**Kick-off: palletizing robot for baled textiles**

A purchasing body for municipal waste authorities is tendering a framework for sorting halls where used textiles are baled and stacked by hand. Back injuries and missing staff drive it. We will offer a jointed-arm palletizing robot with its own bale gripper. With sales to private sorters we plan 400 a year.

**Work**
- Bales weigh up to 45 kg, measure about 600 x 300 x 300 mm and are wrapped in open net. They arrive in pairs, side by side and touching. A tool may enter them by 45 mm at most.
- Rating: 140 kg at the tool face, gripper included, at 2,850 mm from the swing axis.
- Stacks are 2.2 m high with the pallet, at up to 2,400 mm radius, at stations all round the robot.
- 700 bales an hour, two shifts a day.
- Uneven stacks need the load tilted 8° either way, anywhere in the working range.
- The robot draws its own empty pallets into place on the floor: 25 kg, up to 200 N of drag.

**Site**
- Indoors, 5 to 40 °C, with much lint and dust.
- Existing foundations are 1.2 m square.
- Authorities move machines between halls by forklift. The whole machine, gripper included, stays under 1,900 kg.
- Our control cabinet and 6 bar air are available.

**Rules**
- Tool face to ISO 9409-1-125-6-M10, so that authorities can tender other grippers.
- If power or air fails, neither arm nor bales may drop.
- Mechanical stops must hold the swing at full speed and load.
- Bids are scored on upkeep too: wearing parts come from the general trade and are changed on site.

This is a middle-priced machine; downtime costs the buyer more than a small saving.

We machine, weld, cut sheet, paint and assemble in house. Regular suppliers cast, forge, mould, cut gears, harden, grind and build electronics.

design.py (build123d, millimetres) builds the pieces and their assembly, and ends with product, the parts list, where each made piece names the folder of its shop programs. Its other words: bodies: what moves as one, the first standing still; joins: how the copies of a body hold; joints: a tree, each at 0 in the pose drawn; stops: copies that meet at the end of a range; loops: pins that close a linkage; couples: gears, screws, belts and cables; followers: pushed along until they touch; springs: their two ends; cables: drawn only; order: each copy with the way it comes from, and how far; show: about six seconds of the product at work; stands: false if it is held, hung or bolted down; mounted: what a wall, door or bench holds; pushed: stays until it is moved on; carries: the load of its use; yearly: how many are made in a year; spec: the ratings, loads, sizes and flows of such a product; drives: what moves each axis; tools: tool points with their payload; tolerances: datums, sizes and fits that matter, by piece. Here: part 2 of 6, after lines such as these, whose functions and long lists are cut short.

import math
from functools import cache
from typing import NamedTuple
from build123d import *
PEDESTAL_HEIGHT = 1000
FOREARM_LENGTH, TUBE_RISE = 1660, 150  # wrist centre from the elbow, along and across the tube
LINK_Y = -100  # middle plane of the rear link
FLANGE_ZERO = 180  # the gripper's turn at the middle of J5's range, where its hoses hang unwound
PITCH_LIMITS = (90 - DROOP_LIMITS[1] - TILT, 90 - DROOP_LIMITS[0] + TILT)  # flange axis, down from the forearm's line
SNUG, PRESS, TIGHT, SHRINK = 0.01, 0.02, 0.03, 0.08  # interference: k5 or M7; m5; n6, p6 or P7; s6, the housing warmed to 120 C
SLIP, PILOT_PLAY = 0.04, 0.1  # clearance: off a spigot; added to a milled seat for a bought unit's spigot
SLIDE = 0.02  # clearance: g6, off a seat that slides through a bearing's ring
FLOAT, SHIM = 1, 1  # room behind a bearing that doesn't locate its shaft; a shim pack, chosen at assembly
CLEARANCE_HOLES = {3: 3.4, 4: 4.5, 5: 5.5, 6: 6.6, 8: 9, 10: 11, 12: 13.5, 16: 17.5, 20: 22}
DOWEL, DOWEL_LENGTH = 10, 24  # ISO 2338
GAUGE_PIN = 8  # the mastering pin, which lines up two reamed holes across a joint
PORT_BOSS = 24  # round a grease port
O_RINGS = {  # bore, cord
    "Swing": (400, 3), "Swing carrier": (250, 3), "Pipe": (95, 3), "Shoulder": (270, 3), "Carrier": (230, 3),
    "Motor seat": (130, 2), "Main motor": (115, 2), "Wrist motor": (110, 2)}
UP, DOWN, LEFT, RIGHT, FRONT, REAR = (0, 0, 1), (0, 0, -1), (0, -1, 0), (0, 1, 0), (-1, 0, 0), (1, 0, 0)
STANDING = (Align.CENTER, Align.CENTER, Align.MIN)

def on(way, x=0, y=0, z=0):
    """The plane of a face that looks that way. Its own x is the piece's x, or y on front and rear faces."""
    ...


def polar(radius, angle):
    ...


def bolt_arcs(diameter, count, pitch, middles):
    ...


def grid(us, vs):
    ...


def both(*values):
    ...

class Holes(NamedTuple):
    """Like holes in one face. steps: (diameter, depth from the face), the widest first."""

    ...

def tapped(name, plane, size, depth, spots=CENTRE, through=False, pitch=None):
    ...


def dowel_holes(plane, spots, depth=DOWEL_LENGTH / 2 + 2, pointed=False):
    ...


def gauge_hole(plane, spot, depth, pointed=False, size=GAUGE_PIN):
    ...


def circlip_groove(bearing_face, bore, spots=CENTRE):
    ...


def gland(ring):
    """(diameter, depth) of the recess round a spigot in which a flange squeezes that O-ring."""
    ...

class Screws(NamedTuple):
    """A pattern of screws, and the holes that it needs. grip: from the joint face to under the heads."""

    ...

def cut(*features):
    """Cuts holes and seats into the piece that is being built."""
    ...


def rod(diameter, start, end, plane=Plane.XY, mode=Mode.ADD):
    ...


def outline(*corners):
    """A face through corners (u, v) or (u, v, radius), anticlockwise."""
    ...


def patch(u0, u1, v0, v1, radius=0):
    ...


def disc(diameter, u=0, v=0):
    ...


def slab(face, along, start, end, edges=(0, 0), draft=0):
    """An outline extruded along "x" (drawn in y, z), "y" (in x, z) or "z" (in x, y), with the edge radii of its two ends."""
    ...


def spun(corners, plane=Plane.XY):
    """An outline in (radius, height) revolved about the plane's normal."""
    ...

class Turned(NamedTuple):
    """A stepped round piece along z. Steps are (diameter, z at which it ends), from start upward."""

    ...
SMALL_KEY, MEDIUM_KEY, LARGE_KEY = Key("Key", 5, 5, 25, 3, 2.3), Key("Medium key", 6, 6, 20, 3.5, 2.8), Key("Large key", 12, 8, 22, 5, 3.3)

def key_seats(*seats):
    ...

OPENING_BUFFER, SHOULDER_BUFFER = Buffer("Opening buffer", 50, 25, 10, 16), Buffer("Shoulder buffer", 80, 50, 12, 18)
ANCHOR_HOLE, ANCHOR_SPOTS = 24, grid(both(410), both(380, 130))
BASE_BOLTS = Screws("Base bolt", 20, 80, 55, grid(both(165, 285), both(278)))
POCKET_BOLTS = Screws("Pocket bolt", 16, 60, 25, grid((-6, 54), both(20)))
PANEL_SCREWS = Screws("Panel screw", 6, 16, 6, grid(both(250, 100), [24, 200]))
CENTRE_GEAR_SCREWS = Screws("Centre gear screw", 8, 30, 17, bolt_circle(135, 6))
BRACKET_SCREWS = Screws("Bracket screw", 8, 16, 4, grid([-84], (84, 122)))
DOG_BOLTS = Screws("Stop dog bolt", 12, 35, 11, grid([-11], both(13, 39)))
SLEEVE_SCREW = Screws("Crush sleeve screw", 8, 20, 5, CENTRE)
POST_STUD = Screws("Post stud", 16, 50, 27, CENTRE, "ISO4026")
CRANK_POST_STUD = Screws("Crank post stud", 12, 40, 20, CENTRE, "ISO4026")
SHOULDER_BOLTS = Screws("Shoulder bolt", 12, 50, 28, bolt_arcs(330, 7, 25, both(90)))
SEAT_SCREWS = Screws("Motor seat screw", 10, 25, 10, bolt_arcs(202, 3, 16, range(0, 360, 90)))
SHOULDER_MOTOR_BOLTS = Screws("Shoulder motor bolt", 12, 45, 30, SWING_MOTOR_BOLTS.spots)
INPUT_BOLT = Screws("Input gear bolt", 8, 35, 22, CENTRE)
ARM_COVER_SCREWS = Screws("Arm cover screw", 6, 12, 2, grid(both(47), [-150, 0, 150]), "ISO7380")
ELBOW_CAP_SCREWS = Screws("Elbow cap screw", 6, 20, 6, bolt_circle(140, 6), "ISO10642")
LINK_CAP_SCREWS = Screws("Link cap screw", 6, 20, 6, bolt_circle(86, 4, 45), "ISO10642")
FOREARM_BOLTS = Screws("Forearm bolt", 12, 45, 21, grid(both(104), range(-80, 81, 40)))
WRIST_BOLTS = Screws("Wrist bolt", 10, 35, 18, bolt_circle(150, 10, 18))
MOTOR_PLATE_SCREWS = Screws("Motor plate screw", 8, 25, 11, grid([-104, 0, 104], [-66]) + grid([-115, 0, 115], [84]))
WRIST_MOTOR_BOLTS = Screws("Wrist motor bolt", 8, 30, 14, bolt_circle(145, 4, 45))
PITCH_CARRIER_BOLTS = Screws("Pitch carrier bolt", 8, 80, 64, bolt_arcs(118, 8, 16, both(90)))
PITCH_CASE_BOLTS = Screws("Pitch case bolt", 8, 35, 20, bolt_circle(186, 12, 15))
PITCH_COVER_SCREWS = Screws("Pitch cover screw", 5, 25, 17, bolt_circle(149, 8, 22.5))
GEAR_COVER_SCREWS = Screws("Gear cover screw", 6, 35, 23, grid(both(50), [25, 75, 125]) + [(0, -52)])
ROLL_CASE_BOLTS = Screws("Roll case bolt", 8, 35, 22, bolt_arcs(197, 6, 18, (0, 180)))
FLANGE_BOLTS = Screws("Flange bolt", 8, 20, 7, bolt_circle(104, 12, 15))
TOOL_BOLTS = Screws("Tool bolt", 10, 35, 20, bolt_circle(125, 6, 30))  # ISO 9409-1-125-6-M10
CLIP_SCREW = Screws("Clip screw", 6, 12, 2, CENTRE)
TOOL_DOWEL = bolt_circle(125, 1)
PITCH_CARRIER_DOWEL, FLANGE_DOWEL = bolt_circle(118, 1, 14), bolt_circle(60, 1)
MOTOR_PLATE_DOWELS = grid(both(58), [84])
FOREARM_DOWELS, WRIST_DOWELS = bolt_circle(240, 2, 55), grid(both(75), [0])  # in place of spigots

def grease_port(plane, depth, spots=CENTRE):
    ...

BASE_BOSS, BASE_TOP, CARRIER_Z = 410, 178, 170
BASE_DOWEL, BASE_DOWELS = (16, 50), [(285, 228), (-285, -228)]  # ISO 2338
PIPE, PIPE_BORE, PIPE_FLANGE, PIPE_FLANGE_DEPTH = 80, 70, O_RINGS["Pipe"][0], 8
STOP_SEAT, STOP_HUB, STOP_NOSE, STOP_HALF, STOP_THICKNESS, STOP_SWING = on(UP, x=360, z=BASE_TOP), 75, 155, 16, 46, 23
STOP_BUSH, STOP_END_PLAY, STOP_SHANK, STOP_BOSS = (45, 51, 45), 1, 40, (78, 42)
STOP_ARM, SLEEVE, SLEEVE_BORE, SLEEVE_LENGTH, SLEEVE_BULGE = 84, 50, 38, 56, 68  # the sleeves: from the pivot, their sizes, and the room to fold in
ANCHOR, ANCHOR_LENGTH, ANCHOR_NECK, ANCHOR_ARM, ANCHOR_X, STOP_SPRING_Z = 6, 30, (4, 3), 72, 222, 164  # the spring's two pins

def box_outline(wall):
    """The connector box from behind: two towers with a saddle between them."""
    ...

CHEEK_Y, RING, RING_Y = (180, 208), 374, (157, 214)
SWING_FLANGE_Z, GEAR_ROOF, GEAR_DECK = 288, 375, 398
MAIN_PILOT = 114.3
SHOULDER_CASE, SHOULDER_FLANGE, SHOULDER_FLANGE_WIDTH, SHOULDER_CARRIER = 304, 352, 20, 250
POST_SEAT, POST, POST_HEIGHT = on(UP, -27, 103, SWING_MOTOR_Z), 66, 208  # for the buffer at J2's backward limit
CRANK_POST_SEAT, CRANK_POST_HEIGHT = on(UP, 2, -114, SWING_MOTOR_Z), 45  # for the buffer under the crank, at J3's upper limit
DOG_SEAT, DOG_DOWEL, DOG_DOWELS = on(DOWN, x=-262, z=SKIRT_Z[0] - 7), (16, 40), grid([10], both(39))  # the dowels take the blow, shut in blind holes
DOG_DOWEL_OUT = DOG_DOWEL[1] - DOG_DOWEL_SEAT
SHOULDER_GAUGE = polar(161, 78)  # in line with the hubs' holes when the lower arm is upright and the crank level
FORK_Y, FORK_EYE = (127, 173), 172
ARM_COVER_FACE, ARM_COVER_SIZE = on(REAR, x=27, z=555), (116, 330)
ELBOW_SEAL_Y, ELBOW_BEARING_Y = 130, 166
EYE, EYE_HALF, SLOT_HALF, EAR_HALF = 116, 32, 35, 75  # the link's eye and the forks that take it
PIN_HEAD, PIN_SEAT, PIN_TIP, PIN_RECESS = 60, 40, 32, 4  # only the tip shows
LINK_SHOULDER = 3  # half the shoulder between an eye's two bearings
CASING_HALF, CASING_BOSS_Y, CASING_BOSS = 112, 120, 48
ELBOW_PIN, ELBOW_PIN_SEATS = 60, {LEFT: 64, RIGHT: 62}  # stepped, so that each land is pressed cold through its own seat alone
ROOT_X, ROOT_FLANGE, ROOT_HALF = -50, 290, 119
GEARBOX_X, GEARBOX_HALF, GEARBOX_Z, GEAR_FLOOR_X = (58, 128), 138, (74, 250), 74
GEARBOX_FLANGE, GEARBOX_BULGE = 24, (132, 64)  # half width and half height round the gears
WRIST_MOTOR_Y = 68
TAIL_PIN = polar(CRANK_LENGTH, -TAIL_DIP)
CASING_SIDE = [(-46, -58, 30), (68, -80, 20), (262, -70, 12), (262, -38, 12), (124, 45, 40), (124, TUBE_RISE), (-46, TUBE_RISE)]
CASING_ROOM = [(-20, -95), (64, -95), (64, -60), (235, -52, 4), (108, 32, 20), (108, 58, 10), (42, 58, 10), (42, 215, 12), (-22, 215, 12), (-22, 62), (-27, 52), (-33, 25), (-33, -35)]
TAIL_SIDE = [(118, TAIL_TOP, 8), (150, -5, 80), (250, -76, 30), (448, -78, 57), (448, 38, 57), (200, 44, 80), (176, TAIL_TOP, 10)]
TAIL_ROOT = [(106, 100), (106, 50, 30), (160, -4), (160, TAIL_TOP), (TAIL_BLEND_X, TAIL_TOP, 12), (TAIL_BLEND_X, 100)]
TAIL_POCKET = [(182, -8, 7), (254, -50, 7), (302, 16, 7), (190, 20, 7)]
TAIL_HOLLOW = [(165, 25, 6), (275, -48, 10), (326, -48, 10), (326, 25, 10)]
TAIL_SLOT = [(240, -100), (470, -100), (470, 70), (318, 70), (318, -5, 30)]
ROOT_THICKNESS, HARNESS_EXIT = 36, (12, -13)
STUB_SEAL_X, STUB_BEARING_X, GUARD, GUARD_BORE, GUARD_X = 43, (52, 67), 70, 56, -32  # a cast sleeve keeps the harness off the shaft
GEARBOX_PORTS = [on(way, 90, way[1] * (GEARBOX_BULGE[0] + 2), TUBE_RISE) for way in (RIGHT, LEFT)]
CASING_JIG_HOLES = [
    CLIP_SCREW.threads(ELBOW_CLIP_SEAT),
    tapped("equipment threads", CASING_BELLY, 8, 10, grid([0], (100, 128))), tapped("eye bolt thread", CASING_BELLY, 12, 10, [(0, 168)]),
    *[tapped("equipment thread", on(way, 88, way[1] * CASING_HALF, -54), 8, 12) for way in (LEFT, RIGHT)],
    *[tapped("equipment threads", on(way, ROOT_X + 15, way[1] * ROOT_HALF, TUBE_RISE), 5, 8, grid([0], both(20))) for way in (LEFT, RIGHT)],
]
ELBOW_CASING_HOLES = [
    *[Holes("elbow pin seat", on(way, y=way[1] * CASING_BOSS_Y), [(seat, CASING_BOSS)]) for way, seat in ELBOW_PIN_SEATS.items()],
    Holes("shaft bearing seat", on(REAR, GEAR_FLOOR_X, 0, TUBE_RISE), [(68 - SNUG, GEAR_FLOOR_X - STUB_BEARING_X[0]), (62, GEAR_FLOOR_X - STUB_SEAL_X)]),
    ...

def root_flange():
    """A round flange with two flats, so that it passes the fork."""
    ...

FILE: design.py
def elbow_casing_casting():
    with BuildPart() as casing:
        add(slab(root_flange(), "x", ROOT_X, ROOT_X + ROOT_THICKNESS, (0, 5)))
        add(slab(outline(*CASING_SIDE), "y", *both(CASING_HALF), (10, 10)))
        add(slab(disc(2 * CASING_HALF + 4, 0, TUBE_RISE), "x", ROOT_X + 10, GEARBOX_X[1] - 12, (0, 14)))
        add(slab(patch(*both(GEARBOX_HALF), *GEARBOX_Z, 22), "x", GEARBOX_X[1] - GEARBOX_FLANGE, GEARBOX_X[1], (5, 0)))
        add(slab(Pos(0, TUBE_RISE) * patch(*both(*GEARBOX_BULGE), 58), "x", *GEARBOX_X, (16, 0)))
        for port in GEARBOX_PORTS:
            rod(22, -6, 0, port)
        add(slab(outline(*TAIL_SIDE), "y", LINK_Y - EAR_HALF, LINK_Y + EAR_HALF - 4, (6, 6)))
        add(slab(outline(*TAIL_ROOT), "y", 2 - GEARBOX_HALF, LINK_Y + EAR_HALF - 4, (6, 6)))
        add(slab(disc(EYE - 6, *TAIL_PIN), "y", LINK_Y + SLOT_HALF, LINK_Y + EAR_HALF))
        add(slab(outline(*CASING_ROOM), "y", *both(78), (3, 3)), mode=Mode.SUBTRACT)
        for side in both(1):
            add(slab(disc(88), "y", side * (CASING_BOSS_Y - CASING_BOSS), side * CASING_BOSS_Y))
        add(slab(disc(48, *HARNESS_EXIT), "z", TUBE_RISE, 2 * TUBE_RISE), mode=Mode.SUBTRACT)
        add(slab(outline((-77, 195), (0, 195), (0, 240), (-30, 240, 20)), "x", -8, 32), mode=Mode.SUBTRACT)  # leads the harness to its exit
        add(slab(disc(GUARD, 0, TUBE_RISE), "x", GUARD_X, STUB_SEAL_X))
        add(slab(disc(124, 0, TUBE_RISE), "x", ROOT_X, GUARD_X), mode=Mode.SUBTRACT)
        add(slab(disc(GUARD_BORE, 0, TUBE_RISE), "x", GUARD_X, GEAR_FLOOR_X), mode=Mode.SUBTRACT)
        add(slab(patch(*both(112), TUBE_RISE - 48, TUBE_RISE + 48, 44), "x", GEAR_FLOOR_X, GEARBOX_X[1], (4, 0)), mode=Mode.SUBTRACT)
        add(slab(outline(*TAIL_SLOT), "y", LINK_Y - SLOT_HALF, LINK_Y + SLOT_HALF), mode=Mode.SUBTRACT)
        add(slab(outline(*TAIL_HOLLOW), "y", LINK_Y - 2, LINK_Y + 54, (4, 4)), mode=Mode.SUBTRACT)
        add(slab(outline(*TAIL_POCKET), "y", LINK_Y - 15, LINK_Y - EAR_HALF, (5, 0)), mode=Mode.SUBTRACT)
    return casing.part


def make_elbow_casing():
    with BuildPart() as casing:
        add(elbow_casing_casting())
        cut(*ELBOW_CASING_HOLES, *CASING_JIG_HOLES)
    return casing.part


NECK_LENGTH, WRIST_FLANGE = 165, 180
TIP_X = NECK_LENGTH - FOREARM_LENGTH
TUBE_OUTSIDE = [  # radius, x, blend
    (WRIST_FLANGE / 2, TIP_X), (WRIST_FLANGE / 2, TIP_X + 28, 5), (72, TIP_X + 34, 10), (83, -1150, 800), (86, -170, 300), (93, ROOT_X)]
BOLT_LEDGES = [on(FRONT, ROOT_X - FOREARM_BOLTS.grip, y, TUBE_RISE) for y in both(94)]  # milled for the heads
FLANGE_SIDE = [(ROOT_X, 0), (ROOT_X, 2 * TUBE_RISE), (-72.5, 2 * TUBE_RISE), (-76, TUBE_RISE), (-72.5, 0)]
TUBE_INSIDE = [(68, ROOT_X), (74, -170), (71, -1150), (56, TIP_X + 50), (56, TIP_X)]
DUCT_X, DUCT_HALF, DUCT_TOP, DUCT_FLOOR, GROOVE_HALF = (-1200, -58), 42, 239, 221, 17
DUCT_SIDE = [(DUCT_X[0], TUBE_RISE), (DUCT_X[1], TUBE_RISE), (DUCT_X[1], 282), (-160, DUCT_TOP, 250), (DUCT_X[0], DUCT_TOP)]  # it flares into the root flange
RIB_RISE, RIB_PLAN = (41, 55), [(-1190, 62, 5), (-1290, 80, 200), (TIP_X + 10, 74, 5)]  # two gussets a side at the wrist flange
STRIP_FACE, STRIP_LENGTH = on(UP, x=-850, z=DUCT_TOP), 560
STRIP_SCREWS = Screws("Cable strip screw", 6, 12, 2, grid((-260, 0, 260), both(29)), "ISO7380")
BORE_ROOF = DUCT_FLOOR - 11
BRIDGE_SEAT, BRIDGE_SCREWS = on(UP, x=-1085, z=DUCT_TOP - 12), Screws("Hose bridge screw", 8, 40, 30, grid([0], both(58)))
TUBE_BOSSES = [(x, y) for x in (-350, -500, BRIDGE_SEAT.origin.X) for _, y in BRIDGE_SCREWS.spots]
HUMP_FACE, HUMP_SIZE = on(UP, x=-1335, z=266), (170, 104)
HUMP_SCREWS = Screws("Connector plate screw", 6, 16, 4, grid(both(74), both(41)), "ISO7380")
HUMP_SIDE = [(-1475, TUBE_RISE), (-1120, TUBE_RISE), (-1120, 224), (-1248, HUMP_FACE.origin.Z), (-1422, HUMP_FACE.origin.Z), (-1475, 205)]
TIP_FACE = on(FRONT, TIP_X, 0, TUBE_RISE)
FOREARM_HOLES = [
    FOREARM_BOLTS.holes(on(REAR, ROOT_X - FOREARM_BOLTS.grip, 0, TUBE_RISE)),
    dowel_holes(on(REAR, ROOT_X, 0, TUBE_RISE), [(y, -z) for y, z in FOREARM_DOWELS], pointed=True),
    WRIST_BOLTS.threads(TIP_FACE),
    dowel_holes(TIP_FACE, WRIST_DOWELS, pointed=True),
    STRIP_SCREWS.threads(STRIP_FACE),
    HUMP_SCREWS.threads(HUMP_FACE),
    tapped("equipment threads", on(UP, z=BRIDGE_SEAT.origin.Z), 8, 12, TUBE_BOSSES),
]


def forearm_bore():
    """The hollow, flat on top under the cable duct."""
    return spun([*TUBE_INSIDE[::-1], (0, ROOT_X), (0, TIP_X)], on(REAR, z=TUBE_RISE)) & slab(patch(TIP_X, ROOT_X, *both(100)), "z", 0, BORE_ROOF)


def forearm_skin():
    with BuildPart() as tube:
        add(spun([(0, TIP_X), *TUBE_OUTSIDE, (0, ROOT_X)], on(REAR, z=TUBE_RISE)))
        add(slab(root_flange(), "x", ROOT_X - 30, ROOT_X) & slab(outline(*FLANGE_SIDE), "y", *both(ROOT_FLANGE)))
        add(slab(patch(*DUCT_X, *both(DUCT_HALF), 12), "z", DUCT_FLOOR - 12, 290, draft=3) & slab(outline(*DUCT_SIDE), "y", *both(100)))
        for boss in TUBE_BOSSES:
            add(slab(disc(30, *boss), "z", TUBE_RISE + 30, BRIDGE_SEAT.origin.Z, draft=4))
        add(slab(outline((-1470, -62, 14), (-1240, -62, 100), (-1125, -46, 14), (-1125, 46, 14), (-1240, 62, 100), (-1470, 62, 14)), "z", TUBE_RISE, 280, draft=4)
            & slab(outline(*HUMP_SIDE), "y", *both(100)))
        for side in both(1):
            plan = outline(*RIB_PLAN, *[(x, -y, r) for x, y, r in RIB_PLAN[::-1]])
            add(slab(plan, "z", *[TUBE_RISE + side * rise for rise in RIB_RISE], (0, 3), 8))
        add(slab(patch(-1290, DUCT_X[1] - 30, *both(GROOVE_HALF + 3), 14), "z", 290, DUCT_FLOOR, (0, 4), 3), mode=Mode.SUBTRACT)
        add(slab(patch(-1398, -1272, *both(36), 14), "z", 270, DUCT_FLOOR + 1, (0, 4), 3), mode=Mode.SUBTRACT)
    return tube.part


def make_forearm():
    with BuildPart() as forearm:
        add(forearm_skin())
        add(forearm_bore(), mode=Mode.SUBTRACT)
        for ledge, way in zip(BOLT_LEDGES, both(60)):
            x, y, _ = ledge.origin
            add(slab(patch(x - 10, x, 0, 2 * TUBE_RISE), "y", y, y + way), mode=Mode.SUBTRACT)
        cut(*FOREARM_HOLES)
    return forearm.part


# ---------------------------------------------------------------- Wrist body (neck along +x) and housing (flange toward -z), about the wrist centre

BARREL, BARREL_Y, BARREL_ROOM = 136, (-62, 57), 100
SIDE_WALL_Y, SIDE_WALL_HALF = (63, 84), 61
PITCH_RING, PITCH_RING_Y, WRIST_CASE = 204, (-88, -122), 160
HOUSING_PLATE, HOUSING_Z, ROLL_SEAT_Z = 240, (-147, -124), -139
LAY_DROP = 105  # the lay shaft under the pitch axis
LAY_RISE = -ROLL_SEAT_Z - LAY_DROP
NECK_FACE, BARREL_FACE = on(REAR, x=NECK_LENGTH), on(LEFT, y=BARREL_Y[0])
SIDE_FACE, PITCH_FACE, ROLL_FACE = on(RIGHT, y=SIDE_WALL_Y[1]), on(LEFT, y=PITCH_RING_Y[1]), on(DOWN, z=HOUSING_Z[0])
NECK_BACK, NECK_BACK_INSIDE = NECK_FACE.offset(-WRIST_BOLTS.grip), 130  # faced for the heads
NECK, NECK_THROAT, NECK_BEARING_X, NECK_SEAL_X, CROSS_BEARING_Y = 114, 89.5, (75, 111), 140, (50, 80)
NECK_FOLDED, NECK_GAP = Rot(0, PITCH_LIMITS[1] - 90, 0), 3  # at the end of J4's range the neck's flange dips into a hollow in the housing's plate
NECK_CIRCLIP_FACE = on(REAR, x=NECK_BEARING_X[1])
BODY_INLET, BODY_OUTLET, HOUSING_INLET = on(UP, y=20, z=66), on(FRONT, x=-65), on(FRONT, -46, 20, 5 - LAY_DROP)
PITCH_GAUGE, ROLL_GAUGE_PIN = (93, 0), 6  # in line when the flange's axis is square to the forearm
ROLL_GAUGE_FACE = on(FRONT, -HOUSING_PLATE / 2, z=HOUSING_Z[0] + 9)  # a two-pin gauge joins its hole to the one in the tool flange's rim
CROSS_CIRCLIP_FACE = on(RIGHT, y=CROSS_BEARING_Y[1])
CROSS_SEAT = (52 - SNUG, SIDE_WALL_Y[1] - CROSS_BEARING_Y[0])
# The idler's pin is pressed home on a stack of spacer, bearing, spacer and bearing; a rib in the gear lies between the outer rings
# Only the outer rings are tight, so that the bearings keep their play: the inner ones, on which the load stands still, push onto the h5 pin
IDLER_BORE, IDLER_HEAD, IDLER_BEARING, IDLER_SPACER, IDLER_PIN_DEPTH = 10, 14, 8, 2, 15
IDLER_STACK = 2 * (IDLER_SPACER + IDLER_BEARING)
SUPPORT_BORE, PIVOT_SEAL, SEAL_SLEEVE_WIDTH = 65, (70, 85, 8), 11  # the seal behind the support bearing shuts the side gears' grease room
PIVOT_SEAL_Y = SIDE_WALL_Y[0] + 2
BODY_TRUNNION = Turned([(71, SIDE_WALL_Y[0]), (SUPPORT_BORE + TIGHT, SIDE_WALL_Y[1])], start=BARREL_Y[1] - 2)
WRIST_BODY_HOLES = [
    Holes("gear room", BARREL_FACE, [(BARREL_ROOM, 109)]),
    PITCH_CARRIER_BOLTS.threads(BARREL_FACE),
    Holes("cross shaft seat", SIDE_FACE, [CROSS_SEAT, (49.5, 37)]),
    circlip_groove(CROSS_CIRCLIP_FACE, 52),
    Holes("shaft bearing seat", NECK_FACE, [(100, NECK_LENGTH - NECK_SEAL_X), (95 - SNUG, NECK_LENGTH - NECK_BEARING_X[0]), (NECK_THROAT, 115)]),
    circlip_groove(NECK_CIRCLIP_FACE, 95),
    dowel_holes(BARREL_FACE, PITCH_CARRIER_DOWEL, DOWEL_LENGTH / 2 + 1),
    gauge_hole(BARREL_FACE, PITCH_GAUGE, 9),
    *[grease_port(port, 18) for port in (BODY_INLET, BODY_OUTLET)],
    WRIST_BOLTS.holes(NECK_BACK),
    dowel_holes(NECK_FACE, WRIST_DOWELS, 20),
]
WRIST_HOUSING_HOLES = [
    Holes("pitch reducer seat", PITCH_FACE, [(WRIST_CASE + PILOT_PLAY, PITCH_RING_Y[0] - PITCH_RING_Y[1])]),
    PITCH_CASE_BOLTS.threads(PITCH_FACE),
    Holes("support bearing seat", SIDE_FACE, [(85 - SNUG, SIDE_WALL_Y[1] - PIVOT_SEAL_Y), (78, SIDE_WALL_Y[1] - SIDE_WALL_Y[0])]),
    Holes("lay shaft seat", SIDE_FACE, [CROSS_SEAT, (49.5, 112)], [(0, LAY_DROP)]),
    circlip_groove(CROSS_CIRCLIP_FACE, 52, [(0, LAY_DROP)]),
    Holes("idler pin hole", SIDE_FACE, [(IDLER_BORE - TIGHT, IDLER_PIN_DEPTH)], [(0, LAY_DROP / 2)], "reamed"),
    GEAR_COVER_SCREWS.threads(SIDE_FACE),
    Holes("roll reducer seat", ROLL_FACE, [(WRIST_CASE + PILOT_PLAY, ROLL_SEAT_Z - HOUSING_Z[0]), (54, 36)]),
    ROLL_CASE_BOLTS.threads(ROLL_FACE),
    gauge_hole(PITCH_FACE, PITCH_GAUGE, PITCH_RING_Y[0] - PITCH_RING_Y[1]),
]
HOUSING_JIG_HOLES = [grease_port(HOUSING_INLET, 26), gauge_hole(ROLL_GAUGE_FACE, (0, 0), 10, True, ROLL_GAUGE_PIN)]


def mitre_room():
    return slab(disc(93), "x", 0, 56)


def wrist_body_casting():
    neck = [(0, 10), (NECK / 2, 10), (NECK / 2, NECK_LENGTH - 25, 6), (WRIST_FLANGE / 2, NECK_LENGTH - 20, 3), (WRIST_FLANGE / 2, NECK_LENGTH), (0, NECK_LENGTH)]
    barrel = [(0, BARREL_Y[0]), (BARREL / 2, BARREL_Y[0]), (BARREL / 2, -34, 20), (63, -15, 20), (63, BARREL_Y[1], 10), (0, BARREL_Y[1] + 8)]
    with BuildPart() as body:
        add(spun(neck, on(REAR)))
        add(spun(barrel, on(RIGHT)))
        add(BODY_INLET * slab(disc(PORT_BOSS), "z", -8, 0, draft=5))
        rod(PORT_BOSS, -8, 0, BODY_OUTLET)
        rod(PORT_BOSS, -8, 0, BARREL_FACE.shift_origin(BARREL_FACE.from_local_coords(PITCH_GAUGE)))
        add(mitre_room(), mode=Mode.SUBTRACT)
    return body.part


def make_wrist_body():
    with BuildPart() as body:
        add(wrist_body_casting())
        add(on(RIGHT) * BODY_TRUNNION.solid())
        extrude(NECK_BACK * (disc(WRIST_FLANGE + 2) - disc(NECK_BACK_INSIDE)), -10, mode=Mode.SUBTRACT)
        cut(*WRIST_BODY_HOLES)
    return body.part


def side_wall_outline(foot=HOUSING_Z[0]):
    return outline(*[(x, foot, 14) for x in both(SIDE_WALL_HALF)], *[(-x, SIDE_WALL_HALF, SIDE_WALL_HALF - 8) for x in both(SIDE_WALL_HALF)])


def wrist_housing_casting():
    deck = HOUSING_Z[1] - 6
    with BuildPart() as housing:
        add(slab(disc(HOUSING_PLATE), "z", *HOUSING_Z, (0, 6)))
        split(bisect_by=SIDE_FACE, keep=Keep.BOTTOM)
        add(slab(disc(PITCH_RING), "y", *PITCH_RING_Y, (5, 0)))
        add(slab(outline((-45, deck), (45, deck), (84, -45), (-84, -45)), "y", PITCH_RING_Y[0] - 2, PITCH_RING_Y[1] + 14, (4, 4)))
        add(slab(side_wall_outline(), "y", *SIDE_WALL_Y, (4, 0)))
        add(slab(outline((-46, deck), (46, deck), (34, 33 - LAY_DROP, 30), (-34, 33 - LAY_DROP, 30)), "y", -44, SIDE_WALL_Y[0] + 6, (10, 0)))
        add(slab(patch(*both(30), deck, -92, 8), "y", PITCH_RING_Y[0] - 8, -30))
        add(slab(outline((-88, deck), (88, deck), (54, -20), (-54, -20)), "y", SIDE_WALL_Y[0] + 1, SIDE_WALL_Y[0] + 14, (3, 3)))  # gussets
        rod(PORT_BOSS, -16, 0, HOUSING_INLET)
        lowest_bolt = min(WRIST_BOLTS.spots, key=lambda spot: spot[1])
        for diameter, spot, proud in ((WRIST_FLANGE, (0, 0), 0), (HEADS[WRIST_BOLTS.size][0], lowest_bolt, WRIST_BOLTS.size)):
            hollow = slab(disc(diameter + 2 * NECK_GAP, *spot), "x", NECK_BACK.origin.X - proud - NECK_GAP, NECK_LENGTH + NECK_GAP, (NECK_GAP, 0))
            add(NECK_FOLDED * hollow, mode=Mode.SUBTRACT)
    return housing.part


def make_wrist_housing():
    with BuildPart() as housing:
        add(wrist_housing_casting())
        cut(*WRIST_HOUSING_HOLES, *HOUSING_JIG_HOLES)
    return housing.part


# ---------------------------------------------------------------- Turned pieces

SHOULDER_PLATE_HEIGHT, SHOULDER_PLATE_FLOOR, SHOULDER_SPIGOT, SEAT_SPIGOT = 18, 16, O_RINGS["Shoulder"][0], O_RINGS["Motor seat"][0]
SEAT_GLAND, MOTOR_GLAND = gland("Motor seat"), gland("Main motor")
ELBOW_BEARING_WIDTH, LINK_BEARING_WIDTH = 23.75, 19.75  # 30212 and 30208
LINK_BEARING_BACK = LINK_SHOULDER + LINK_BEARING_WIDTH
INNER_SEAT, ROD_SEAT, SIDE_SEAT, WHEEL_SEAT, MITRE_SEAT = 17, 19, 20, 40, 42
SMALL_MITRE_FRONT, SMALL_MITRE_BACK, LARGE_MITRE_BACK = 17, 44, 72
SIDE_GEAR_WIDTH, ROLL_CARRIER, FLANGE_WEB = 23, 140, 16

CABLE_PIPE = Turned([(PIPE_FLANGE + SHRINK, PIPE_FLANGE_DEPTH), (PIPE, 270)], [(PIPE_BORE, 270)])
PIPE_TOP = CARRIER_Z - PIPE_FLANGE_DEPTH + CABLE_PIPE.outside[-1][1]
SHOULDER_PLATE = Turned(
    [(SHOULDER_SPIGOT - SLIP, 0), (RING - 4, SHOULDER_PLATE_HEIGHT)],
    [(SEAT_SPIGOT, -SEAT_GLAND[1]), (SEAT_GLAND[0], 0), (250, SHOULDER_PLATE_HEIGHT)], -SHOULDER_PLATE_FLOOR, 1.5)
MOTOR_SEAT = Turned(
    [(SEAT_SPIGOT - SLIP, 0), (222, SEAT_SCREWS.grip)],
    [(90, 2), (MAIN_PILOT, SEAT_SCREWS.grip - MOTOR_GLAND[1]), (MOTOR_GLAND[0], SEAT_SCREWS.grip)], -12)
COLD_PRESS = 0.05  # r6
ELBOW_PIN_SHAPE = Turned([
    (ELBOW_PIN + PRESS, -CASING_BOSS_Y), (ELBOW_PIN_SEATS[RIGHT] + COLD_PRESS, CASING_BOSS_Y - CASING_BOSS),
    (ELBOW_PIN_SEATS[LEFT] + COLD_PRESS, CASING_BOSS_Y), (80, ELBOW_BEARING_Y - ELBOW_BEARING_WIDTH), (ELBOW_PIN + PRESS, ELBOW_BEARING_Y - 1),
], start=1 - ELBOW_BEARING_Y, edge=0.4)
ELBOW_PIN_HOLES = [tapped("draw bolt thread", on(way, z=way[2] * (ELBOW_BEARING_Y - 1)), 16, 28) for way in (DOWN, UP)]
ELBOW_COLLAR_WIDTH = ELBOW_BEARING_Y - ELBOW_BEARING_WIDTH - CASING_BOSS_Y
ELBOW_COLLAR = Turned([(80, ELBOW_COLLAR_WIDTH)], [(ELBOW_PIN, ELBOW_COLLAR_WIDTH)])
ELBOW_CAP = Turned([(109.7, 0), (160, ELBOW_CAP_SCREWS.grip)], [(96, -2), (0, ELBOW_CAP_SCREWS.grip)], ELBOW_BEARING_Y + SHIM - FORK_Y[1], 1)
# A link pin slides through its bearings and collar, and only its tip is pressed, into the fork's far ear; cap and shim then preload the stack
LINK_PIN = Turned([(PIN_TIP + PRESS, -SLOT_HALF + 0.5), (PIN_SEAT - SLIDE, LINK_BEARING_BACK), (PIN_HEAD - SLIP, EAR_HALF - SHIM)], start=-EAR_HALF, edge=1)
CENTRE_HOLE = 5  # its depth, in the link pin's tip
LINK_COLLAR = Turned([(PIN_HEAD - SLIP, SLOT_HALF - LINK_BEARING_BACK)], [(PIN_SEAT, SLOT_HALF - LINK_BEARING_BACK)])
LINK_CAP = Turned([(108, LINK_CAP_SCREWS.grip)], edge=1)
CROSS_SHAFT_END = CROSS_BEARING_Y[1] + SIDE_GEAR_WIDTH
CROSS_SHAFT = Turned(
    [(INNER_SEAT + TIGHT, SMALL_MITRE_BACK), (31, CROSS_BEARING_Y[0]), (25 + SNUG, CROSS_BEARING_Y[1]), (SIDE_SEAT + TIGHT, CROSS_SHAFT_END)], start=SMALL_MITRE_FRONT)
MITRE_KEY = SMALL_KEY.seat(INNER_SEAT, SMALL_MITRE_FRONT + 1)
CROSS_SHAFT_KEYS = [MITRE_KEY, MEDIUM_KEY.seat(SIDE_SEAT, CROSS_BEARING_Y[1] + 1.5)]
STOP_POST = Turned([(POST, POST_HEIGHT)], edge=1.5)
STOP_POST_TOP = on(UP, z=POST_HEIGHT)

CRANK_POST, CRANK_POST_TOP = Turned([(POST, CRANK_POST_HEIGHT)], edge=1.5), on(UP, z=CRANK_POST_HEIGHT)
STOP_PIVOT = Turned([(STOP_SHANK + COLD_PRESS, 0), (STOP_BUSH[0] - 2 * SLIP, STOP_THICKNESS + STOP_END_PLAY), (60, 74)], start=1 - STOP_BOSS[1], edge=1)
CRUSH_SLEEVE = Turned([(SLEEVE, SLEEVE_LENGTH)], [(0, SLEEVE_SCREW.grip), (SLEEVE_BORE, SLEEVE_LENGTH)])
SEAL_SLEEVE = Turned([(PIVOT_SEAL[0], SEAL_SLEEVE_WIDTH)], [(SUPPORT_BORE, SEAL_SLEEVE_WIDTH)], edge=1)  # the seal's hardened track
IDLER_PIN = Turned([(IDLER_BORE, IDLER_STACK), (IDLER_HEAD, IDLER_STACK + 1.7)], start=1 - IDLER_PIN_DEPTH, edge=0.3)  # the gear cover lies 0.3 over its head
PINION_CAP = Turned([(35 - SLIP, 12), (50, INPUT_BOLT.grip)], start=1)  # from the J1 motor's shaft end
PITCH_COVER = Turned([(BARREL + 1 - SLIP, 0), (168, 23)], [(120, 12), (0, 23)], -4, 2)
PITCH_PORT = on(UP, z=23)
TOOL_FLANGE = Turned([(160 - SLIP, 8), (180, 20)], [(80, 8), (0, FLANGE_WEB), (ROLL_CARRIER, 20)])  # ISO 9409-1-125-6-M10

# The shafts through the forearm, measured from the wrist centre
# Two short spindles, one in the other, carry the first mitre gears. They are built up on the bench and go into the neck as one.
SPINDLE_START, SPINDLE_COLLAR, SPINDLE_END, SPINDLE_BORE = SMALL_MITRE_BACK + 2, 152, 182, 22
NEEDLE_END, ROLL_SEAL_AT, ROLL_BEARING_AT, SOCKET, SOCKET_SPAN = 63, 110, (126, 138), 24.2, (155, 190)
OUTER_TUBE, OUTER_BORE, TUBE_SEAT, INNER_ROD, END_PLAY = 70, 65, 65.5, 20, 2  # the forearm grows with heat, and the long shafts slide in their front ends
PITCH_SPINDLE = Turned(
    [(MITRE_SEAT + PRESS, NECK_BEARING_X[0]), (60 + SNUG, NECK_BEARING_X[1]), (OUTER_TUBE, SPINDLE_COLLAR), (TUBE_SEAT - SLIP, SPINDLE_END)],
    [(26 - PRESS, NEEDLE_END), (SPINDLE_BORE, ROLL_SEAL_AT), (35, ROLL_SEAL_AT + 8), (41, ROLL_BEARING_AT[0]), (47 - SNUG, ROLL_BEARING_AT[1] + 6), (49, SPINDLE_END)],
    SPINDLE_START, ramps={SPINDLE_COLLAR: 6})
PITCH_SPINDLE_KEYS = [LARGE_KEY.seat(MITRE_SEAT, SPINDLE_START + 2), LARGE_KEY.seat(TUBE_SEAT, SPINDLE_COLLAR + 5)]
SPINDLE_GROOVE = circlip_groove(on(UP, z=ROLL_BEARING_AT[1]), 47)
ROLL_SPINDLE = Turned(
    [(INNER_SEAT + TIGHT, SMALL_MITRE_BACK + SHIM), (INNER_ROD, ROLL_BEARING_AT[0] - 7), (30, ROLL_BEARING_AT[0]), (25 + SNUG, ROLL_BEARING_AT[1]), (SOCKET, SOCKET_SPAN[1])],
    [(0, SOCKET_SPAN[0]), (ROD_SEAT, SOCKET_SPAN[1])], SMALL_MITRE_FRONT)
ROLL_SPINDLE_KEYS = [MITRE_KEY, MEDIUM_KEY.slot(SOCKET, SOCKET_SPAN[1], 4.5)]
STUB_START, STUB_COLLAR, STUB_END, PITCH_WHEEL_AT, ROLL_WHEEL_AT, INNER_END = (FOREARM_LENGTH + x for x in (-80, -45, 98, 70, 99, 137))
SHAFT_STUB = Turned(
    [(TUBE_SEAT + TIGHT, STUB_COLLAR), (OUTER_TUBE, STUB_COLLAR + 7), (48, FOREARM_LENGTH + STUB_BEARING_X[0]), (WHEEL_SEAT + PRESS, STUB_END)],
    [(SPINDLE_BORE, STUB_END - 4), (26, STUB_END)], STUB_START)
SHAFT_STUB_KEYS = [LARGE_KEY.seat(TUBE_SEAT, STUB_START + 8), LARGE_KEY.seat(WHEEL_SEAT, PITCH_WHEEL_AT + 1)]
# The tube turns at up to 2,700 rpm and would whirl at 3,400. Two ball bearings carry the rod in it: 2,900 rpm, against over 7,000 between them.
TUBE_START, ROD_START = SPINDLE_COLLAR + END_PLAY, SOCKET_SPAN[0] + END_PLAY
OUTER_SHAFT = Turned([(OUTER_TUBE, STUB_COLLAR)], [(TUBE_SEAT, TUBE_START + 36), (OUTER_BORE, STUB_COLLAR - 36), (TUBE_SEAT, STUB_COLLAR)], TUBE_START, 0)
OUTER_SHAFT_KEYS = [LARGE_KEY.slot(OUTER_TUBE, end, 3.5) for end in (TUBE_START, STUB_COLLAR)]
ROD_JOURNALS = [  # (radius, z); their ramps lead the steady bearings and the seal on, and the roll wheel is pressed flush with the end
    [((ROD_SEAT - SLIP) / 2, ROD_START), ((ROD_SEAT - SLIP) / 2, SOCKET_SPAN[1] + END_PLAY), (INNER_ROD / 2, SOCKET_SPAN[1] + END_PLAY + 2)],
    [(INNER_ROD / 2, STUB_END), ((ROD_SEAT + TIGHT) / 2, ROLL_WHEEL_AT), ((ROD_SEAT + TIGHT) / 2, INNER_END)],
]
INNER_SHAFT_KEYS = [MEDIUM_KEY.seat(ROD_SEAT, start) for start in (ROD_START + 8, ROLL_WHEEL_AT + 6)]
STEADIES_AT = (680, 1230)

SHOULDER_INLET = (121, 0)  # for grease, inside the O-ring
SHOULDER_PLATE_HOLES = [
    Holes("nipple's seat", on(UP, z=SHOULDER_PLATE_HEIGHT), [(20, SHOULDER_PLATE_HEIGHT)], [SHOULDER_INLET], "milled"),
    tapped("grease port", on(DOWN, z=-SHOULDER_PLATE_FLOOR), 10, SHOULDER_PLATE_FLOOR, [SHOULDER_INLET], through=True, pitch=1),
    tapped("jacking threads", on(UP, z=SHOULDER_PLATE_HEIGHT), 10, SHOULDER_PLATE_HEIGHT, bolt_arcs(330, 3, 7.5, (0, 180)), through=True),
    Holes("way for the mastering pin", on(UP, z=SHOULDER_PLATE_HEIGHT), [(GAUGE_PIN + 2, SHOULDER_PLATE_HEIGHT)], [SHOULDER_GAUGE], "drilled"),
    SHOULDER_BOLTS._replace(grip=SHOULDER_BOLTS.grip - SHOULDER_FLANGE_WIDTH).holes(on(UP), sunk=10),
    SEAT_SCREWS.threads(on(DOWN, z=-SHOULDER_PLATE_FLOOR), through=SHOULDER_PLATE_FLOOR),
    SHOULDER_MOTOR_BOLTS.threads(on(DOWN, z=-SHOULDER_PLATE_FLOOR), through=SHOULDER_PLATE_FLOOR),
]
MOTOR_SEAT_HOLES = [SEAT_SCREWS.holes(on(UP)), SHOULDER_MOTOR_BOLTS._replace(grip=SEAT_SCREWS.grip).holes(on(UP))]
ELBOW_CAP_HOLES = [ELBOW_CAP_SCREWS.holes(on(UP))]
LINK_CAP_HOLES = [LINK_CAP_SCREWS.holes(on(UP))]
PITCH_COVER_HOLES = [PITCH_COVER_SCREWS.holes(on(UP), sunk=6), tapped("grease port", PITCH_PORT, 10, 11, through=True, pitch=1)]
TOOL_FLANGE_HOLES = [
    FLANGE_BOLTS.holes(on(DOWN, z=FLANGE_WEB), sunk=FLANGE_WEB - FLANGE_BOLTS.grip),
    TOOL_BOLTS.threads(on(DOWN), through=FLANGE_WEB),
    dowel_holes(on(DOWN), TOOL_DOWEL, FLANGE_WEB),
    dowel_holes(on(DOWN, z=TOOL_FLANGE.inside[0][1]), FLANGE_DOWEL, FLANGE_WEB - TOOL_FLANGE.inside[0][1]),
    gauge_hole(Plane(Rot(0, 0, -FLANGE_ZERO) * on(FRONT, -TOOL_FLANGE.outside[1][0] / 2, z=14).location), (0, 0), 10, True, ROLL_GAUGE_PIN),
]
STOP_POST_HOLES = [SHOULDER_BUFFER.thread(STOP_POST_TOP), POST_STUD.threads(on(DOWN))]
CRANK_POST_HOLES = [CRANK_POST_STUD.threads(CRANK_POST_TOP, through=CRANK_POST_HEIGHT)]
CRUSH_SLEEVE_HOLES = [SLEEVE_SCREW.holes(on(DOWN, z=SLEEVE_SCREW.grip))]
IDLER_PIN_HOLES = [tapped("puller thread", on(UP, z=IDLER_PIN.outside[-1][1]), 5, 8)]
PINION_CAP_HOLES = [INPUT_BOLT.holes(on(UP))]


def turned(shape, holes=(), keys=()):
    with BuildPart() as piece:
        add(shape.solid())
        cut(*holes)
        key_seats(*keys)
    return piece.part


def make_cable_pipe():
    return turned(CABLE_PIPE)


def make_shoulder_plate():
    return turned(SHOULDER_PLATE, SHOULDER_PLATE_HOLES)


def make_motor_seat():
    return turned(MOTOR_SEAT, MOTOR_SEAT_HOLES)


def make_elbow_pin():
    return turned(ELBOW_PIN_SHAPE, ELBOW_PIN_HOLES)


def make_elbow_collar():
    return turned(ELBOW_COLLAR)


def make_elbow_cap():
    return turned(ELBOW_CAP, ELBOW_CAP_HOLES)


def make_link_pin():
    with BuildPart() as pin:
        add(LINK_PIN.solid())
        with Locations((0, 0, LINK_PIN.start)):
            Cone(CENTRE_HOLE * math.tan(math.pi / 6), 0, CENTRE_HOLE, align=STANDING, mode=Mode.SUBTRACT)
    return pin.part


def make_link_collar():
    return turned(LINK_COLLAR)


def make_link_cap():
    return turned(LINK_CAP, LINK_CAP_HOLES)


def make_outer_shaft():
    return turned(OUTER_SHAFT, keys=OUTER_SHAFT_KEYS)


def make_inner_shaft():
    with BuildPart() as shaft:
        add(spun([(0, ROD_START), *ROD_JOURNALS[0], *ROD_JOURNALS[1], (0, INNER_END)]))
        key_seats(*INNER_SHAFT_KEYS)
    return shaft.part


def make_pitch_spindle():
    return turned(PITCH_SPINDLE, [SPINDLE_GROOVE], PITCH_SPINDLE_KEYS)


def make_roll_spindle():
    return turned(ROLL_SPINDLE, keys=ROLL_SPINDLE_KEYS)


def make_shaft_stub():
    return turned(SHAFT_STUB, keys=SHAFT_STUB_KEYS)


def make_stop_post():
    return turned(STOP_POST, STOP_POST_HOLES)


def make_crank_post():
    return turned(CRANK_POST, CRANK_POST_HOLES)


def make_stop_pivot():
    return turned(STOP_PIVOT)


def make_crush_sleeve():
    return turned(CRUSH_SLEEVE, CRUSH_SLEEVE_HOLES)


def make_seal_sleeve():
    return turned(SEAL_SLEEVE)


def make_idler_pin():
    return turned(IDLER_PIN, IDLER_PIN_HOLES)


def make_pinion_cap():
    return turned(PINION_CAP, PINION_CAP_HOLES)


def make_cross_shaft():
    return turned(CROSS_SHAFT, keys=CROSS_SHAFT_KEYS)


def make_pitch_cover():
    return turned(PITCH_COVER, PITCH_COVER_HOLES)


def make_tool_flange():
    return turned(TOOL_FLANGE, TOOL_FLANGE_HOLES)


# ---------------------------------------------------------------- Spur gears: a tooth and the keyway point to +x

PRESSURE_ANGLE, BACKLASH = 20, 0.12


class Gear(NamedTuple):
    module: float
    teeth: int
    span: tuple  # of the teeth, along z
    hub: list  # steps beside the teeth
    bore: list
    keyway: tuple = ()  # width, top from the axis

    @property
    def blank(self):
        return Turned(sorted([(self.module * (self.teeth + 2), self.span[1]), *self.hub], key=lambda step: step[1]), self.bore)


CENTRE_GEAR_Z, SWING_SLEEVE, SLEEVE_SPIGOT = 336, 160, 4
CENTRE_GEAR = Gear(3, 76, (0, 30), [(107, GEAR_ROOF - CENTRE_GEAR_Z), (100 + PRESS, 52)], [(SWING_SLEEVE, SLEEVE_SPIGOT), (PIPE + 4, 52)])
CENTRE_GEAR_HOLES = [CENTRE_GEAR_SCREWS.holes(on(UP, z=SLEEVE_SPIGOT), sunk=9)]
SWING_PINION = Gear(3, 24, (0, 34), [(56, 71)], [(35, 71)], (10, 20.8))
WRIST_PINION = Gear(2, 30, (0, 19), [(40, 41)], [(24, 41)], (8, 15.3))
PITCH_WHEEL = Gear(2, 38, (16, 34), [(58, 16)], [(WHEEL_SEAT, 34)], LARGE_KEY.way(WHEEL_SEAT))
ROLL_WHEEL = Gear(2, 38, (7, 25), [(32, 7), (34, 29), (30 + SNUG, 38)], [(ROD_SEAT, 38)], MEDIUM_KEY.way(ROD_SEAT))
SIDE_GEAR = Gear(2.5, 21, (6, SIDE_GEAR_WIDTH), [(34, 6)], [(SIDE_SEAT, SIDE_GEAR_WIDTH)], MEDIUM_KEY.way(SIDE_SEAT))
IDLER_WIDTH = IDLER_STACK - IDLER_SPACER
IDLER_GEAR = Gear(2.5, 21, (0, IDLER_WIDTH), [], [(26 - SNUG, IDLER_BEARING), (23, IDLER_BEARING + IDLER_SPACER), (26 - SNUG, IDLER_WIDTH)])
# The pinions slide onto the motors' keyed shafts, and a screw in the shaft's end clamps each against its collar.


def gap_angle(module, teeth, radius):
    """Half the angle of an involute tooth gap at that radius, in degrees."""
    pressure, pitch_radius = math.radians(PRESSURE_ANGLE), module * teeth / 2
    there = math.acos(min(pitch_radius * math.cos(pressure) / radius, 1))
    return math.degrees((math.pi * module / 2 + BACKLASH) / (2 * pitch_radius) + math.tan(there) - there - math.tan(pressure) + pressure)


def spur_gear(gear, holes=()):
    pitch_radius = gear.module * gear.teeth / 2
    root, tip = pitch_radius - 1.25 * gear.module, pitch_radius + 1.2 * gear.module
    foot = max(pitch_radius * math.cos(math.radians(PRESSURE_ANGLE)), root + 0.1)
    radii = (foot, 0.6 * foot + 0.4 * tip, tip)
    flanks = [[polar(r, 180 / gear.teeth + side * gap_angle(gear.module, gear.teeth, r)) for r in (root, *radii)] for side in both(1)]
    with BuildPart() as wheel:
        add(gear.blank.solid())
        with BuildSketch(mode=Mode.PRIVATE) as gap:
            with BuildLine():
                Polyline(flanks[0][1], flanks[0][0], flanks[1][0], flanks[1][1])
                Line(flanks[0][-1], flanks[1][-1])
                for flank in flanks:
                    ThreePointArc(*flank[1:])
            make_face()
        with BuildSketch(Plane.XY.offset(gear.span[0])):
            with PolarLocations(0, gear.teeth):
                add(gap.sketch)
        extrude(amount=gear.span[1] - gear.span[0], dir=UP, mode=Mode.SUBTRACT)
        if gear.keyway:
            extrude(patch(0, gear.keyway[1], *both(gear.keyway[0] / 2)), gear.bore[-1][1], mode=Mode.SUBTRACT)
        cut(*holes)
    return wheel.part


def make_centre_gear():
    return spur_gear(CENTRE_GEAR, CENTRE_GEAR_HOLES)


def make_swing_pinion():
    return spur_gear(SWING_PINION)


def make_wrist_pinion():
    return spur_gear(WRIST_PINION)


def make_pitch_wheel():
    return spur_gear(PITCH_WHEEL)


def make_roll_wheel():
    return spur_gear(ROLL_WHEEL)


def make_side_gear():
    return spur_gear(SIDE_GEAR)


def make_idler_gear():
    return spur_gear(IDLER_GEAR)


# ---------------------------------------------------------------- Plates, covers and sections


def plate(face, thickness, holes=(), windows=()):
    with BuildPart() as piece:
        extrude(face, thickness)
        for window in windows:
            extrude(window, thickness, mode=Mode.SUBTRACT)
        cut(*holes)
    return piece.part


def panel(width, height, radius=0, at=(0, 0)):
    return patch(at[0] - width / 2, at[0] + width / 2, at[1] - height / 2, at[1] + height / 2, radius)


def hollow_section(width, height, wall, length):
    """EN 10219 tube along z."""
    return plate(panel(width, height, 2 * wall), length, windows=[panel(width - 2 * wall, height - 2 * wall, wall)])


TOP_PLATE, FLOOR_PLATE, FLOOR_CORNER = (770, 710, 30), (900, 840, 20), 20
BASE_SEAT, BASE_SEAT_HALF = on(UP, z=TOP_PLATE[2] - 2), 340  # faced across the top plate once the pedestal is welded
LEG_AT, LEG_SIDE = (322, 292), 100
LEG = (LEG_SIDE, LEG_SIDE, 8, PEDESTAL_HEIGHT - BASE_SEAT.origin.Z - FLOOR_PLATE[2])
SIDE_RAIL, END_RAIL = ((70, 70, 6, 2 * at - LEG_SIDE) for at in LEG_AT)
PEDESTAL_PANEL = (END_RAIL[3], LEG[3] - END_RAIL[1], 6)
TOP_PLATE_HOLES = [BASE_BOLTS.threads(BASE_SEAT, through=BASE_SEAT.origin.Z), Holes("dowel holes", BASE_SEAT, [(BASE_DOWEL[0], BASE_SEAT.origin.Z)], BASE_DOWELS, "reamed")]
CLAMPING_HOLES = Holes("clamping holes", on(UP, z=TOP_PLATE[2]), [(9, TOP_PLATE[2])], grid(both(372), range(-220, 221, 88)))

FORK_POCKET, FORK_POCKET_OUT, EYE_BOLT_OUT = (160, 80, 6, 112), 156, 274  # close to the bolts' heads, for an ordinary truck's forks
POCKET_PLATE_HOLES = [tapped("eye bolt thread", on(UP, EYE_BOLT_OUT, z=POCKET_BOLTS.grip), 16, POCKET_BOLTS.grip, through=True), POCKET_BOLTS.holes(on(UP))]


def make_floor_plate():
    return plate(panel(*FLOOR_PLATE[:2], FLOOR_CORNER), FLOOR_PLATE[2], windows=[disc(ANCHOR_HOLE, *spot) for spot in ANCHOR_SPOTS])


def make_top_plate():
    with BuildPart() as top:
        extrude(panel(*TOP_PLATE[:2], 12), TOP_PLATE[2])
        extrude(BASE_SEAT * panel(2 * BASE_SEAT_HALF, TOP_PLATE[1]), TOP_PLATE[2], mode=Mode.SUBTRACT)
        cut(*TOP_PLATE_HOLES, CLAMPING_HOLES)
    return top.part


def make_pedestal_leg():
    return hollow_section(*LEG)


def make_side_rail():
    return hollow_section(*SIDE_RAIL)


def make_end_rail():
    return hollow_section(*END_RAIL)


def make_pedestal_panel():
    return plate(panel(*PEDESTAL_PANEL[:2]), PEDESTAL_PANEL[2])


def make_fork_pocket():
    return hollow_section(*FORK_POCKET)


def make_pocket_plate():
    half = [(-22, -41, 6), (20, -41, 12), (44, -60, 12), (EYE_BOLT_OUT + 32, -60, 6)]
    return plate(outline(*half, *[(u, -v, r) for u, v, r in half[::-1]]), POCKET_BOLTS.grip, POCKET_PLATE_HOLES)


SWING_STOP_HOLES = [
    Holes("bush seat", on(UP, z=STOP_THICKNESS), [(STOP_BUSH[1], STOP_THICKNESS)]),
    Holes("anchor hole", on(DOWN, -ANCHOR_ARM), [(ANCHOR, 14)], kind="reamed", pointed=True),
]
DOG_FOOT, DOG_HEIGHT = 24, 63
STOP_DOG_HOLES = [
    DOG_BOLTS.holes(on(UP), sunk=DOG_FOOT - DOG_BOLTS.grip),
    Holes("dowel holes", on(DOWN), [(DOG_DOWEL[0], DOG_DOWEL_OUT + 0.5), (DOG_DOWEL[0] - 0.5, DOG_DOWEL_OUT + 1)], DOG_DOWELS, "reamed"),
]
SPRING_WIRE = 1.4
SPRING_HOOK = (ANCHOR_NECK[0] + SPRING_WIRE) / 2 + 0.1  # each hook lies round the far side of its pin
STOP_SPRING = {
    "wire": SPRING_WIRE, "outer": 13, "active_coils": 20, "free_length": 54, "fitted_length": STOP_SEAT.origin.X - ANCHOR_ARM - ANCHOR_X + 2 * SPRING_HOOK}


def mirrored(*half):
    """An outline from its -v half, left to right."""
    return outline(*half, *[(u, -v, *rest) for u, v, *rest in half[::-1]])


def swing_stop_outline():
    with BuildSketch() as profile:
        Circle(STOP_HUB / 2)
        add(mirrored((-STOP_NOSE, -STOP_HALF, 5), (0, -STOP_HALF)))
        fillet(profile.vertices().filter_by_position(Axis.X, -STOP_HUB / 2, 0), 30)
    return profile.face()


def make_swing_stop():
    return plate(swing_stop_outline(), STOP_THICKNESS, SWING_STOP_HOLES)


def dog_outlines():
    """Its foot, and the tooth, which passes inside the crush sleeves."""
    return patch(-24, 52, -52, 52, 12), mirrored((0, -11, 8), (48, -29, 8))


def make_stop_dog():
    foot, tooth = dog_outlines()
    with BuildPart() as dog:
        extrude(foot, DOG_FOOT)
        extrude(tooth, DOG_HEIGHT)
        cut(*STOP_DOG_HOLES)
    return dog.part


def make_stop_spring():
    outer = STOP_SPRING["outer"]
    return plate(disc(outer), STOP_SPRING["fitted_length"], windows=[disc(outer - 2 * STOP_SPRING["wire"])])


SOCKET_SPOTS, SOCKET_CUTOUT = grid((-215, -155), [108]), (36, 112)  # heavy connectors of size 24B
SOCKET_SCREWS = Screws("Socket screw", 4, 10, 5, grid(both(16), both(65)))
BATTERY_SPOT, BATTERY_CUTOUT = (5, 92), (84, 84)
BATTERY_SCREWS = Screws("Battery lid screw", 4, 20, 14, grid(both(50), both(36)))
AIR_SPOTS, USER_SPOT = grid((136, 180), [145]), (108, 86)
EARTH_SCREW = Screws("Earth screw", 6, 8, 1.5, [(224, 50)])  # the panel is left bare under its lug
BOARD_SPOT, BOARD, BOARD_HOLES, STANDOFF = (175, 90), (76, 56, 1.6), grid(both(33), both(23)), 20
BOARD_IN, BOARD_OUT, BOARD_PLUG = (-28, 0), (0, -18), 8  # the plugs' places and height
AIR_THREAD, USER_THREAD, AIR_STUD, USER_STUD = (20, 1), (16, 1.5), 14, 10  # M20 x 1, M16 x 1.5 and their lengths
HUMP_AIR_SPOT, HUMP_USER_SPOT, HUMP_SPARE_SPOT = (-35, -12), (10, 10), (-38, 22)


def port_threads(face, air, user):
    thickness = face.origin.Z
    return [tapped(name, face, size, thickness, spots, True, pitch) for name, (size, pitch), spots in (("air ports", AIR_THREAD, air), ("user socket thread", USER_THREAD, user))]


def panel_face(spot=(0, 0)):
    return on(UP, *spot, PANEL_SCREWS.grip)


CONNECTOR_PANEL_HOLES = [
    *[SOCKET_SCREWS.threads(panel_face(spot), PANEL_SCREWS.grip) for spot in SOCKET_SPOTS],
    BATTERY_SCREWS.threads(panel_face(BATTERY_SPOT), PANEL_SCREWS.grip),
    EARTH_SCREW.threads(panel_face(), PANEL_SCREWS.grip),
    tapped("standoff threads", panel_face(BOARD_SPOT), 3, PANEL_SCREWS.grip, BOARD_HOLES, True),
    *port_threads(panel_face(), AIR_SPOTS, [USER_SPOT]),
]
CONNECTOR_PLATE_HOLES = port_threads(on(UP, z=HUMP_SCREWS.grip), [HUMP_AIR_SPOT], [HUMP_USER_SPOT, HUMP_SPARE_SPOT])


def screwed_cover(face, screws, holes=(), windows=()):
    return plate(face, screws.grip, [screws.holes(on(UP)), *holes], windows)


def make_connector_panel():
    windows = [panel(*SOCKET_CUTOUT, 2, spot) for spot in SOCKET_SPOTS] + [panel(*BATTERY_CUTOUT, 4, BATTERY_SPOT)]
    return screwed_cover(box_outline(1), PANEL_SCREWS, CONNECTOR_PANEL_HOLES, windows)


def make_connector_plate():
    return screwed_cover(panel(*HUMP_SIZE, 8), HUMP_SCREWS, CONNECTOR_PLATE_HOLES)


def make_arm_cover():
    return screwed_cover(panel(*ARM_COVER_SIZE, 10), ARM_COVER_SCREWS)


def make_cable_strip():
    return screwed_cover(panel(STRIP_LENGTH, 2 * DUCT_HALF - 6, 6), STRIP_SCREWS)


HOSE_BRIDGE = (146, 20)  # across the cable duct, for tying on a gripper's hoses
HOSE_BRIDGE_HOLES = [BRIDGE_SCREWS.holes(Plane((0, 0, HOSE_BRIDGE[1] / 2), x_dir=UP, z_dir=RIGHT))]


def make_hose_bridge():
    half, gap, roof = HOSE_BRIDGE[0] / 2, DUCT_HALF + 3, 16
    return plate(symmetric((gap, roof, 3), (gap, 0), (half, 0), (half, BRIDGE_SCREWS.grip, 3)), HOSE_BRIDGE[1], HOSE_BRIDGE_HOLES)


BRACKET_X, BRACKET_FOOT_Y, BRACKET_WALL_Y, BRACKET_HEIGHT, BRACKET_BEND = (-102, 6), 140, 62, 175, 5
BRACKET_WINDOW = (-92, -28, 26, 112, 8)
POST_SPOT = POST_SEAT.origin.X, POST_SEAT.origin.Y
BRACKET_CLIP_SEAT = Plane((-48, BRACKET_WALL_Y - BRACKET_SCREWS.grip, 132), x_dir=DOWN, z_dir=LEFT)


def make_harness_bracket():
    sheet = BRACKET_SCREWS.grip
    back = BRACKET_WALL_Y - sheet
    section = outline((back, 0, BRACKET_BEND + sheet), (BRACKET_FOOT_Y, 0), (BRACKET_FOOT_Y, sheet), (BRACKET_WALL_Y, sheet, BRACKET_BEND),
                      (BRACKET_WALL_Y, BRACKET_HEIGHT), (back, BRACKET_HEIGHT))
    with BuildPart() as bracket:
        add(slab(section, "x", *BRACKET_X))
        add(slab(patch(*BRACKET_WINDOW), "y", BRACKET_WALL_Y, back), mode=Mode.SUBTRACT)
        rod(CLEARANCE_HOLES[POST_STUD.size], 0, sheet, on(UP, *POST_SPOT), Mode.SUBTRACT)
        cut(BRACKET_SCREWS.holes(on(UP)), CLIP_SCREW._replace(grip=sheet).holes(BRACKET_CLIP_SEAT.offset(-sheet)))
    return bracket.part


def make_battery_board():
    return plate(panel(*BOARD[:2]), BOARD[2], windows=[disc(3.2, *spot) for spot in BOARD_HOLES])


MOTOR_PLATE = 20
WRIST_MOTOR_SEATS = [on(UP, x=y, z=MOTOR_PLATE) for y in both(WRIST_MOTOR_Y)]
MOTOR_PLATE_HOLES = [
    *[Holes("motor seat", seat, [gland("Wrist motor"), (110 + PILOT_PLAY, 7), (70, MOTOR_PLATE)]) for seat in WRIST_MOTOR_SEATS],
    *[WRIST_MOTOR_BOLTS.threads(seat, through=MOTOR_PLATE) for seat in WRIST_MOTOR_SEATS],
    MOTOR_PLATE_SCREWS.holes(on(UP), sunk=MOTOR_PLATE - MOTOR_PLATE_SCREWS.grip),
    dowel_holes(on(UP, z=MOTOR_PLATE), MOTOR_PLATE_DOWELS, MOTOR_PLATE),
    Holes("shaft bearing seat", on(DOWN), [(47 - SNUG, 9 + FLOAT), (40, 10)]),
]
MOTOR_PLATE_JIG_HOLES = [tapped("equipment threads", on(way, way[0] * GEARBOX_HALF, z=MOTOR_PLATE / 2), 6, 8, grid((0, 38, 72), [0])) for way in (FRONT, REAR)]
GEAR_COVER, GEAR_COVER_EDGE, GEAR_COVER_POCKET, GEAR_COVER_DEPTH = 30, 4, (-39, 39, -39, LAY_DROP + 34, 38), 22
GEAR_COVER_GAP = 1  # over the roll reducer's flange, which seats on the housing alone
GEAR_PORTS = grid([0], (-25, LAY_DROP + 20))  # grease in and out
GEAR_COVER_HOLES = [
    GEAR_COVER_SCREWS.holes(on(UP), sunk=GEAR_COVER - GEAR_COVER_SCREWS.grip),
    tapped("grease ports", on(UP, z=GEAR_COVER), 10, GEAR_COVER - GEAR_COVER_DEPTH, GEAR_PORTS, through=True, pitch=1),
]


def motor_plate_outline():
    return patch(*both(GEARBOX_HALF), *[z - TUBE_RISE for z in GEARBOX_Z], 22)


def make_motor_plate():
    return plate(motor_plate_outline(), MOTOR_PLATE, MOTOR_PLATE_HOLES + MOTOR_PLATE_JIG_HOLES)


def gear_cover_outline():
    return side_wall_outline(HOUSING_Z[0] + GEAR_COVER_GAP).rotate(Axis.Z, 180)
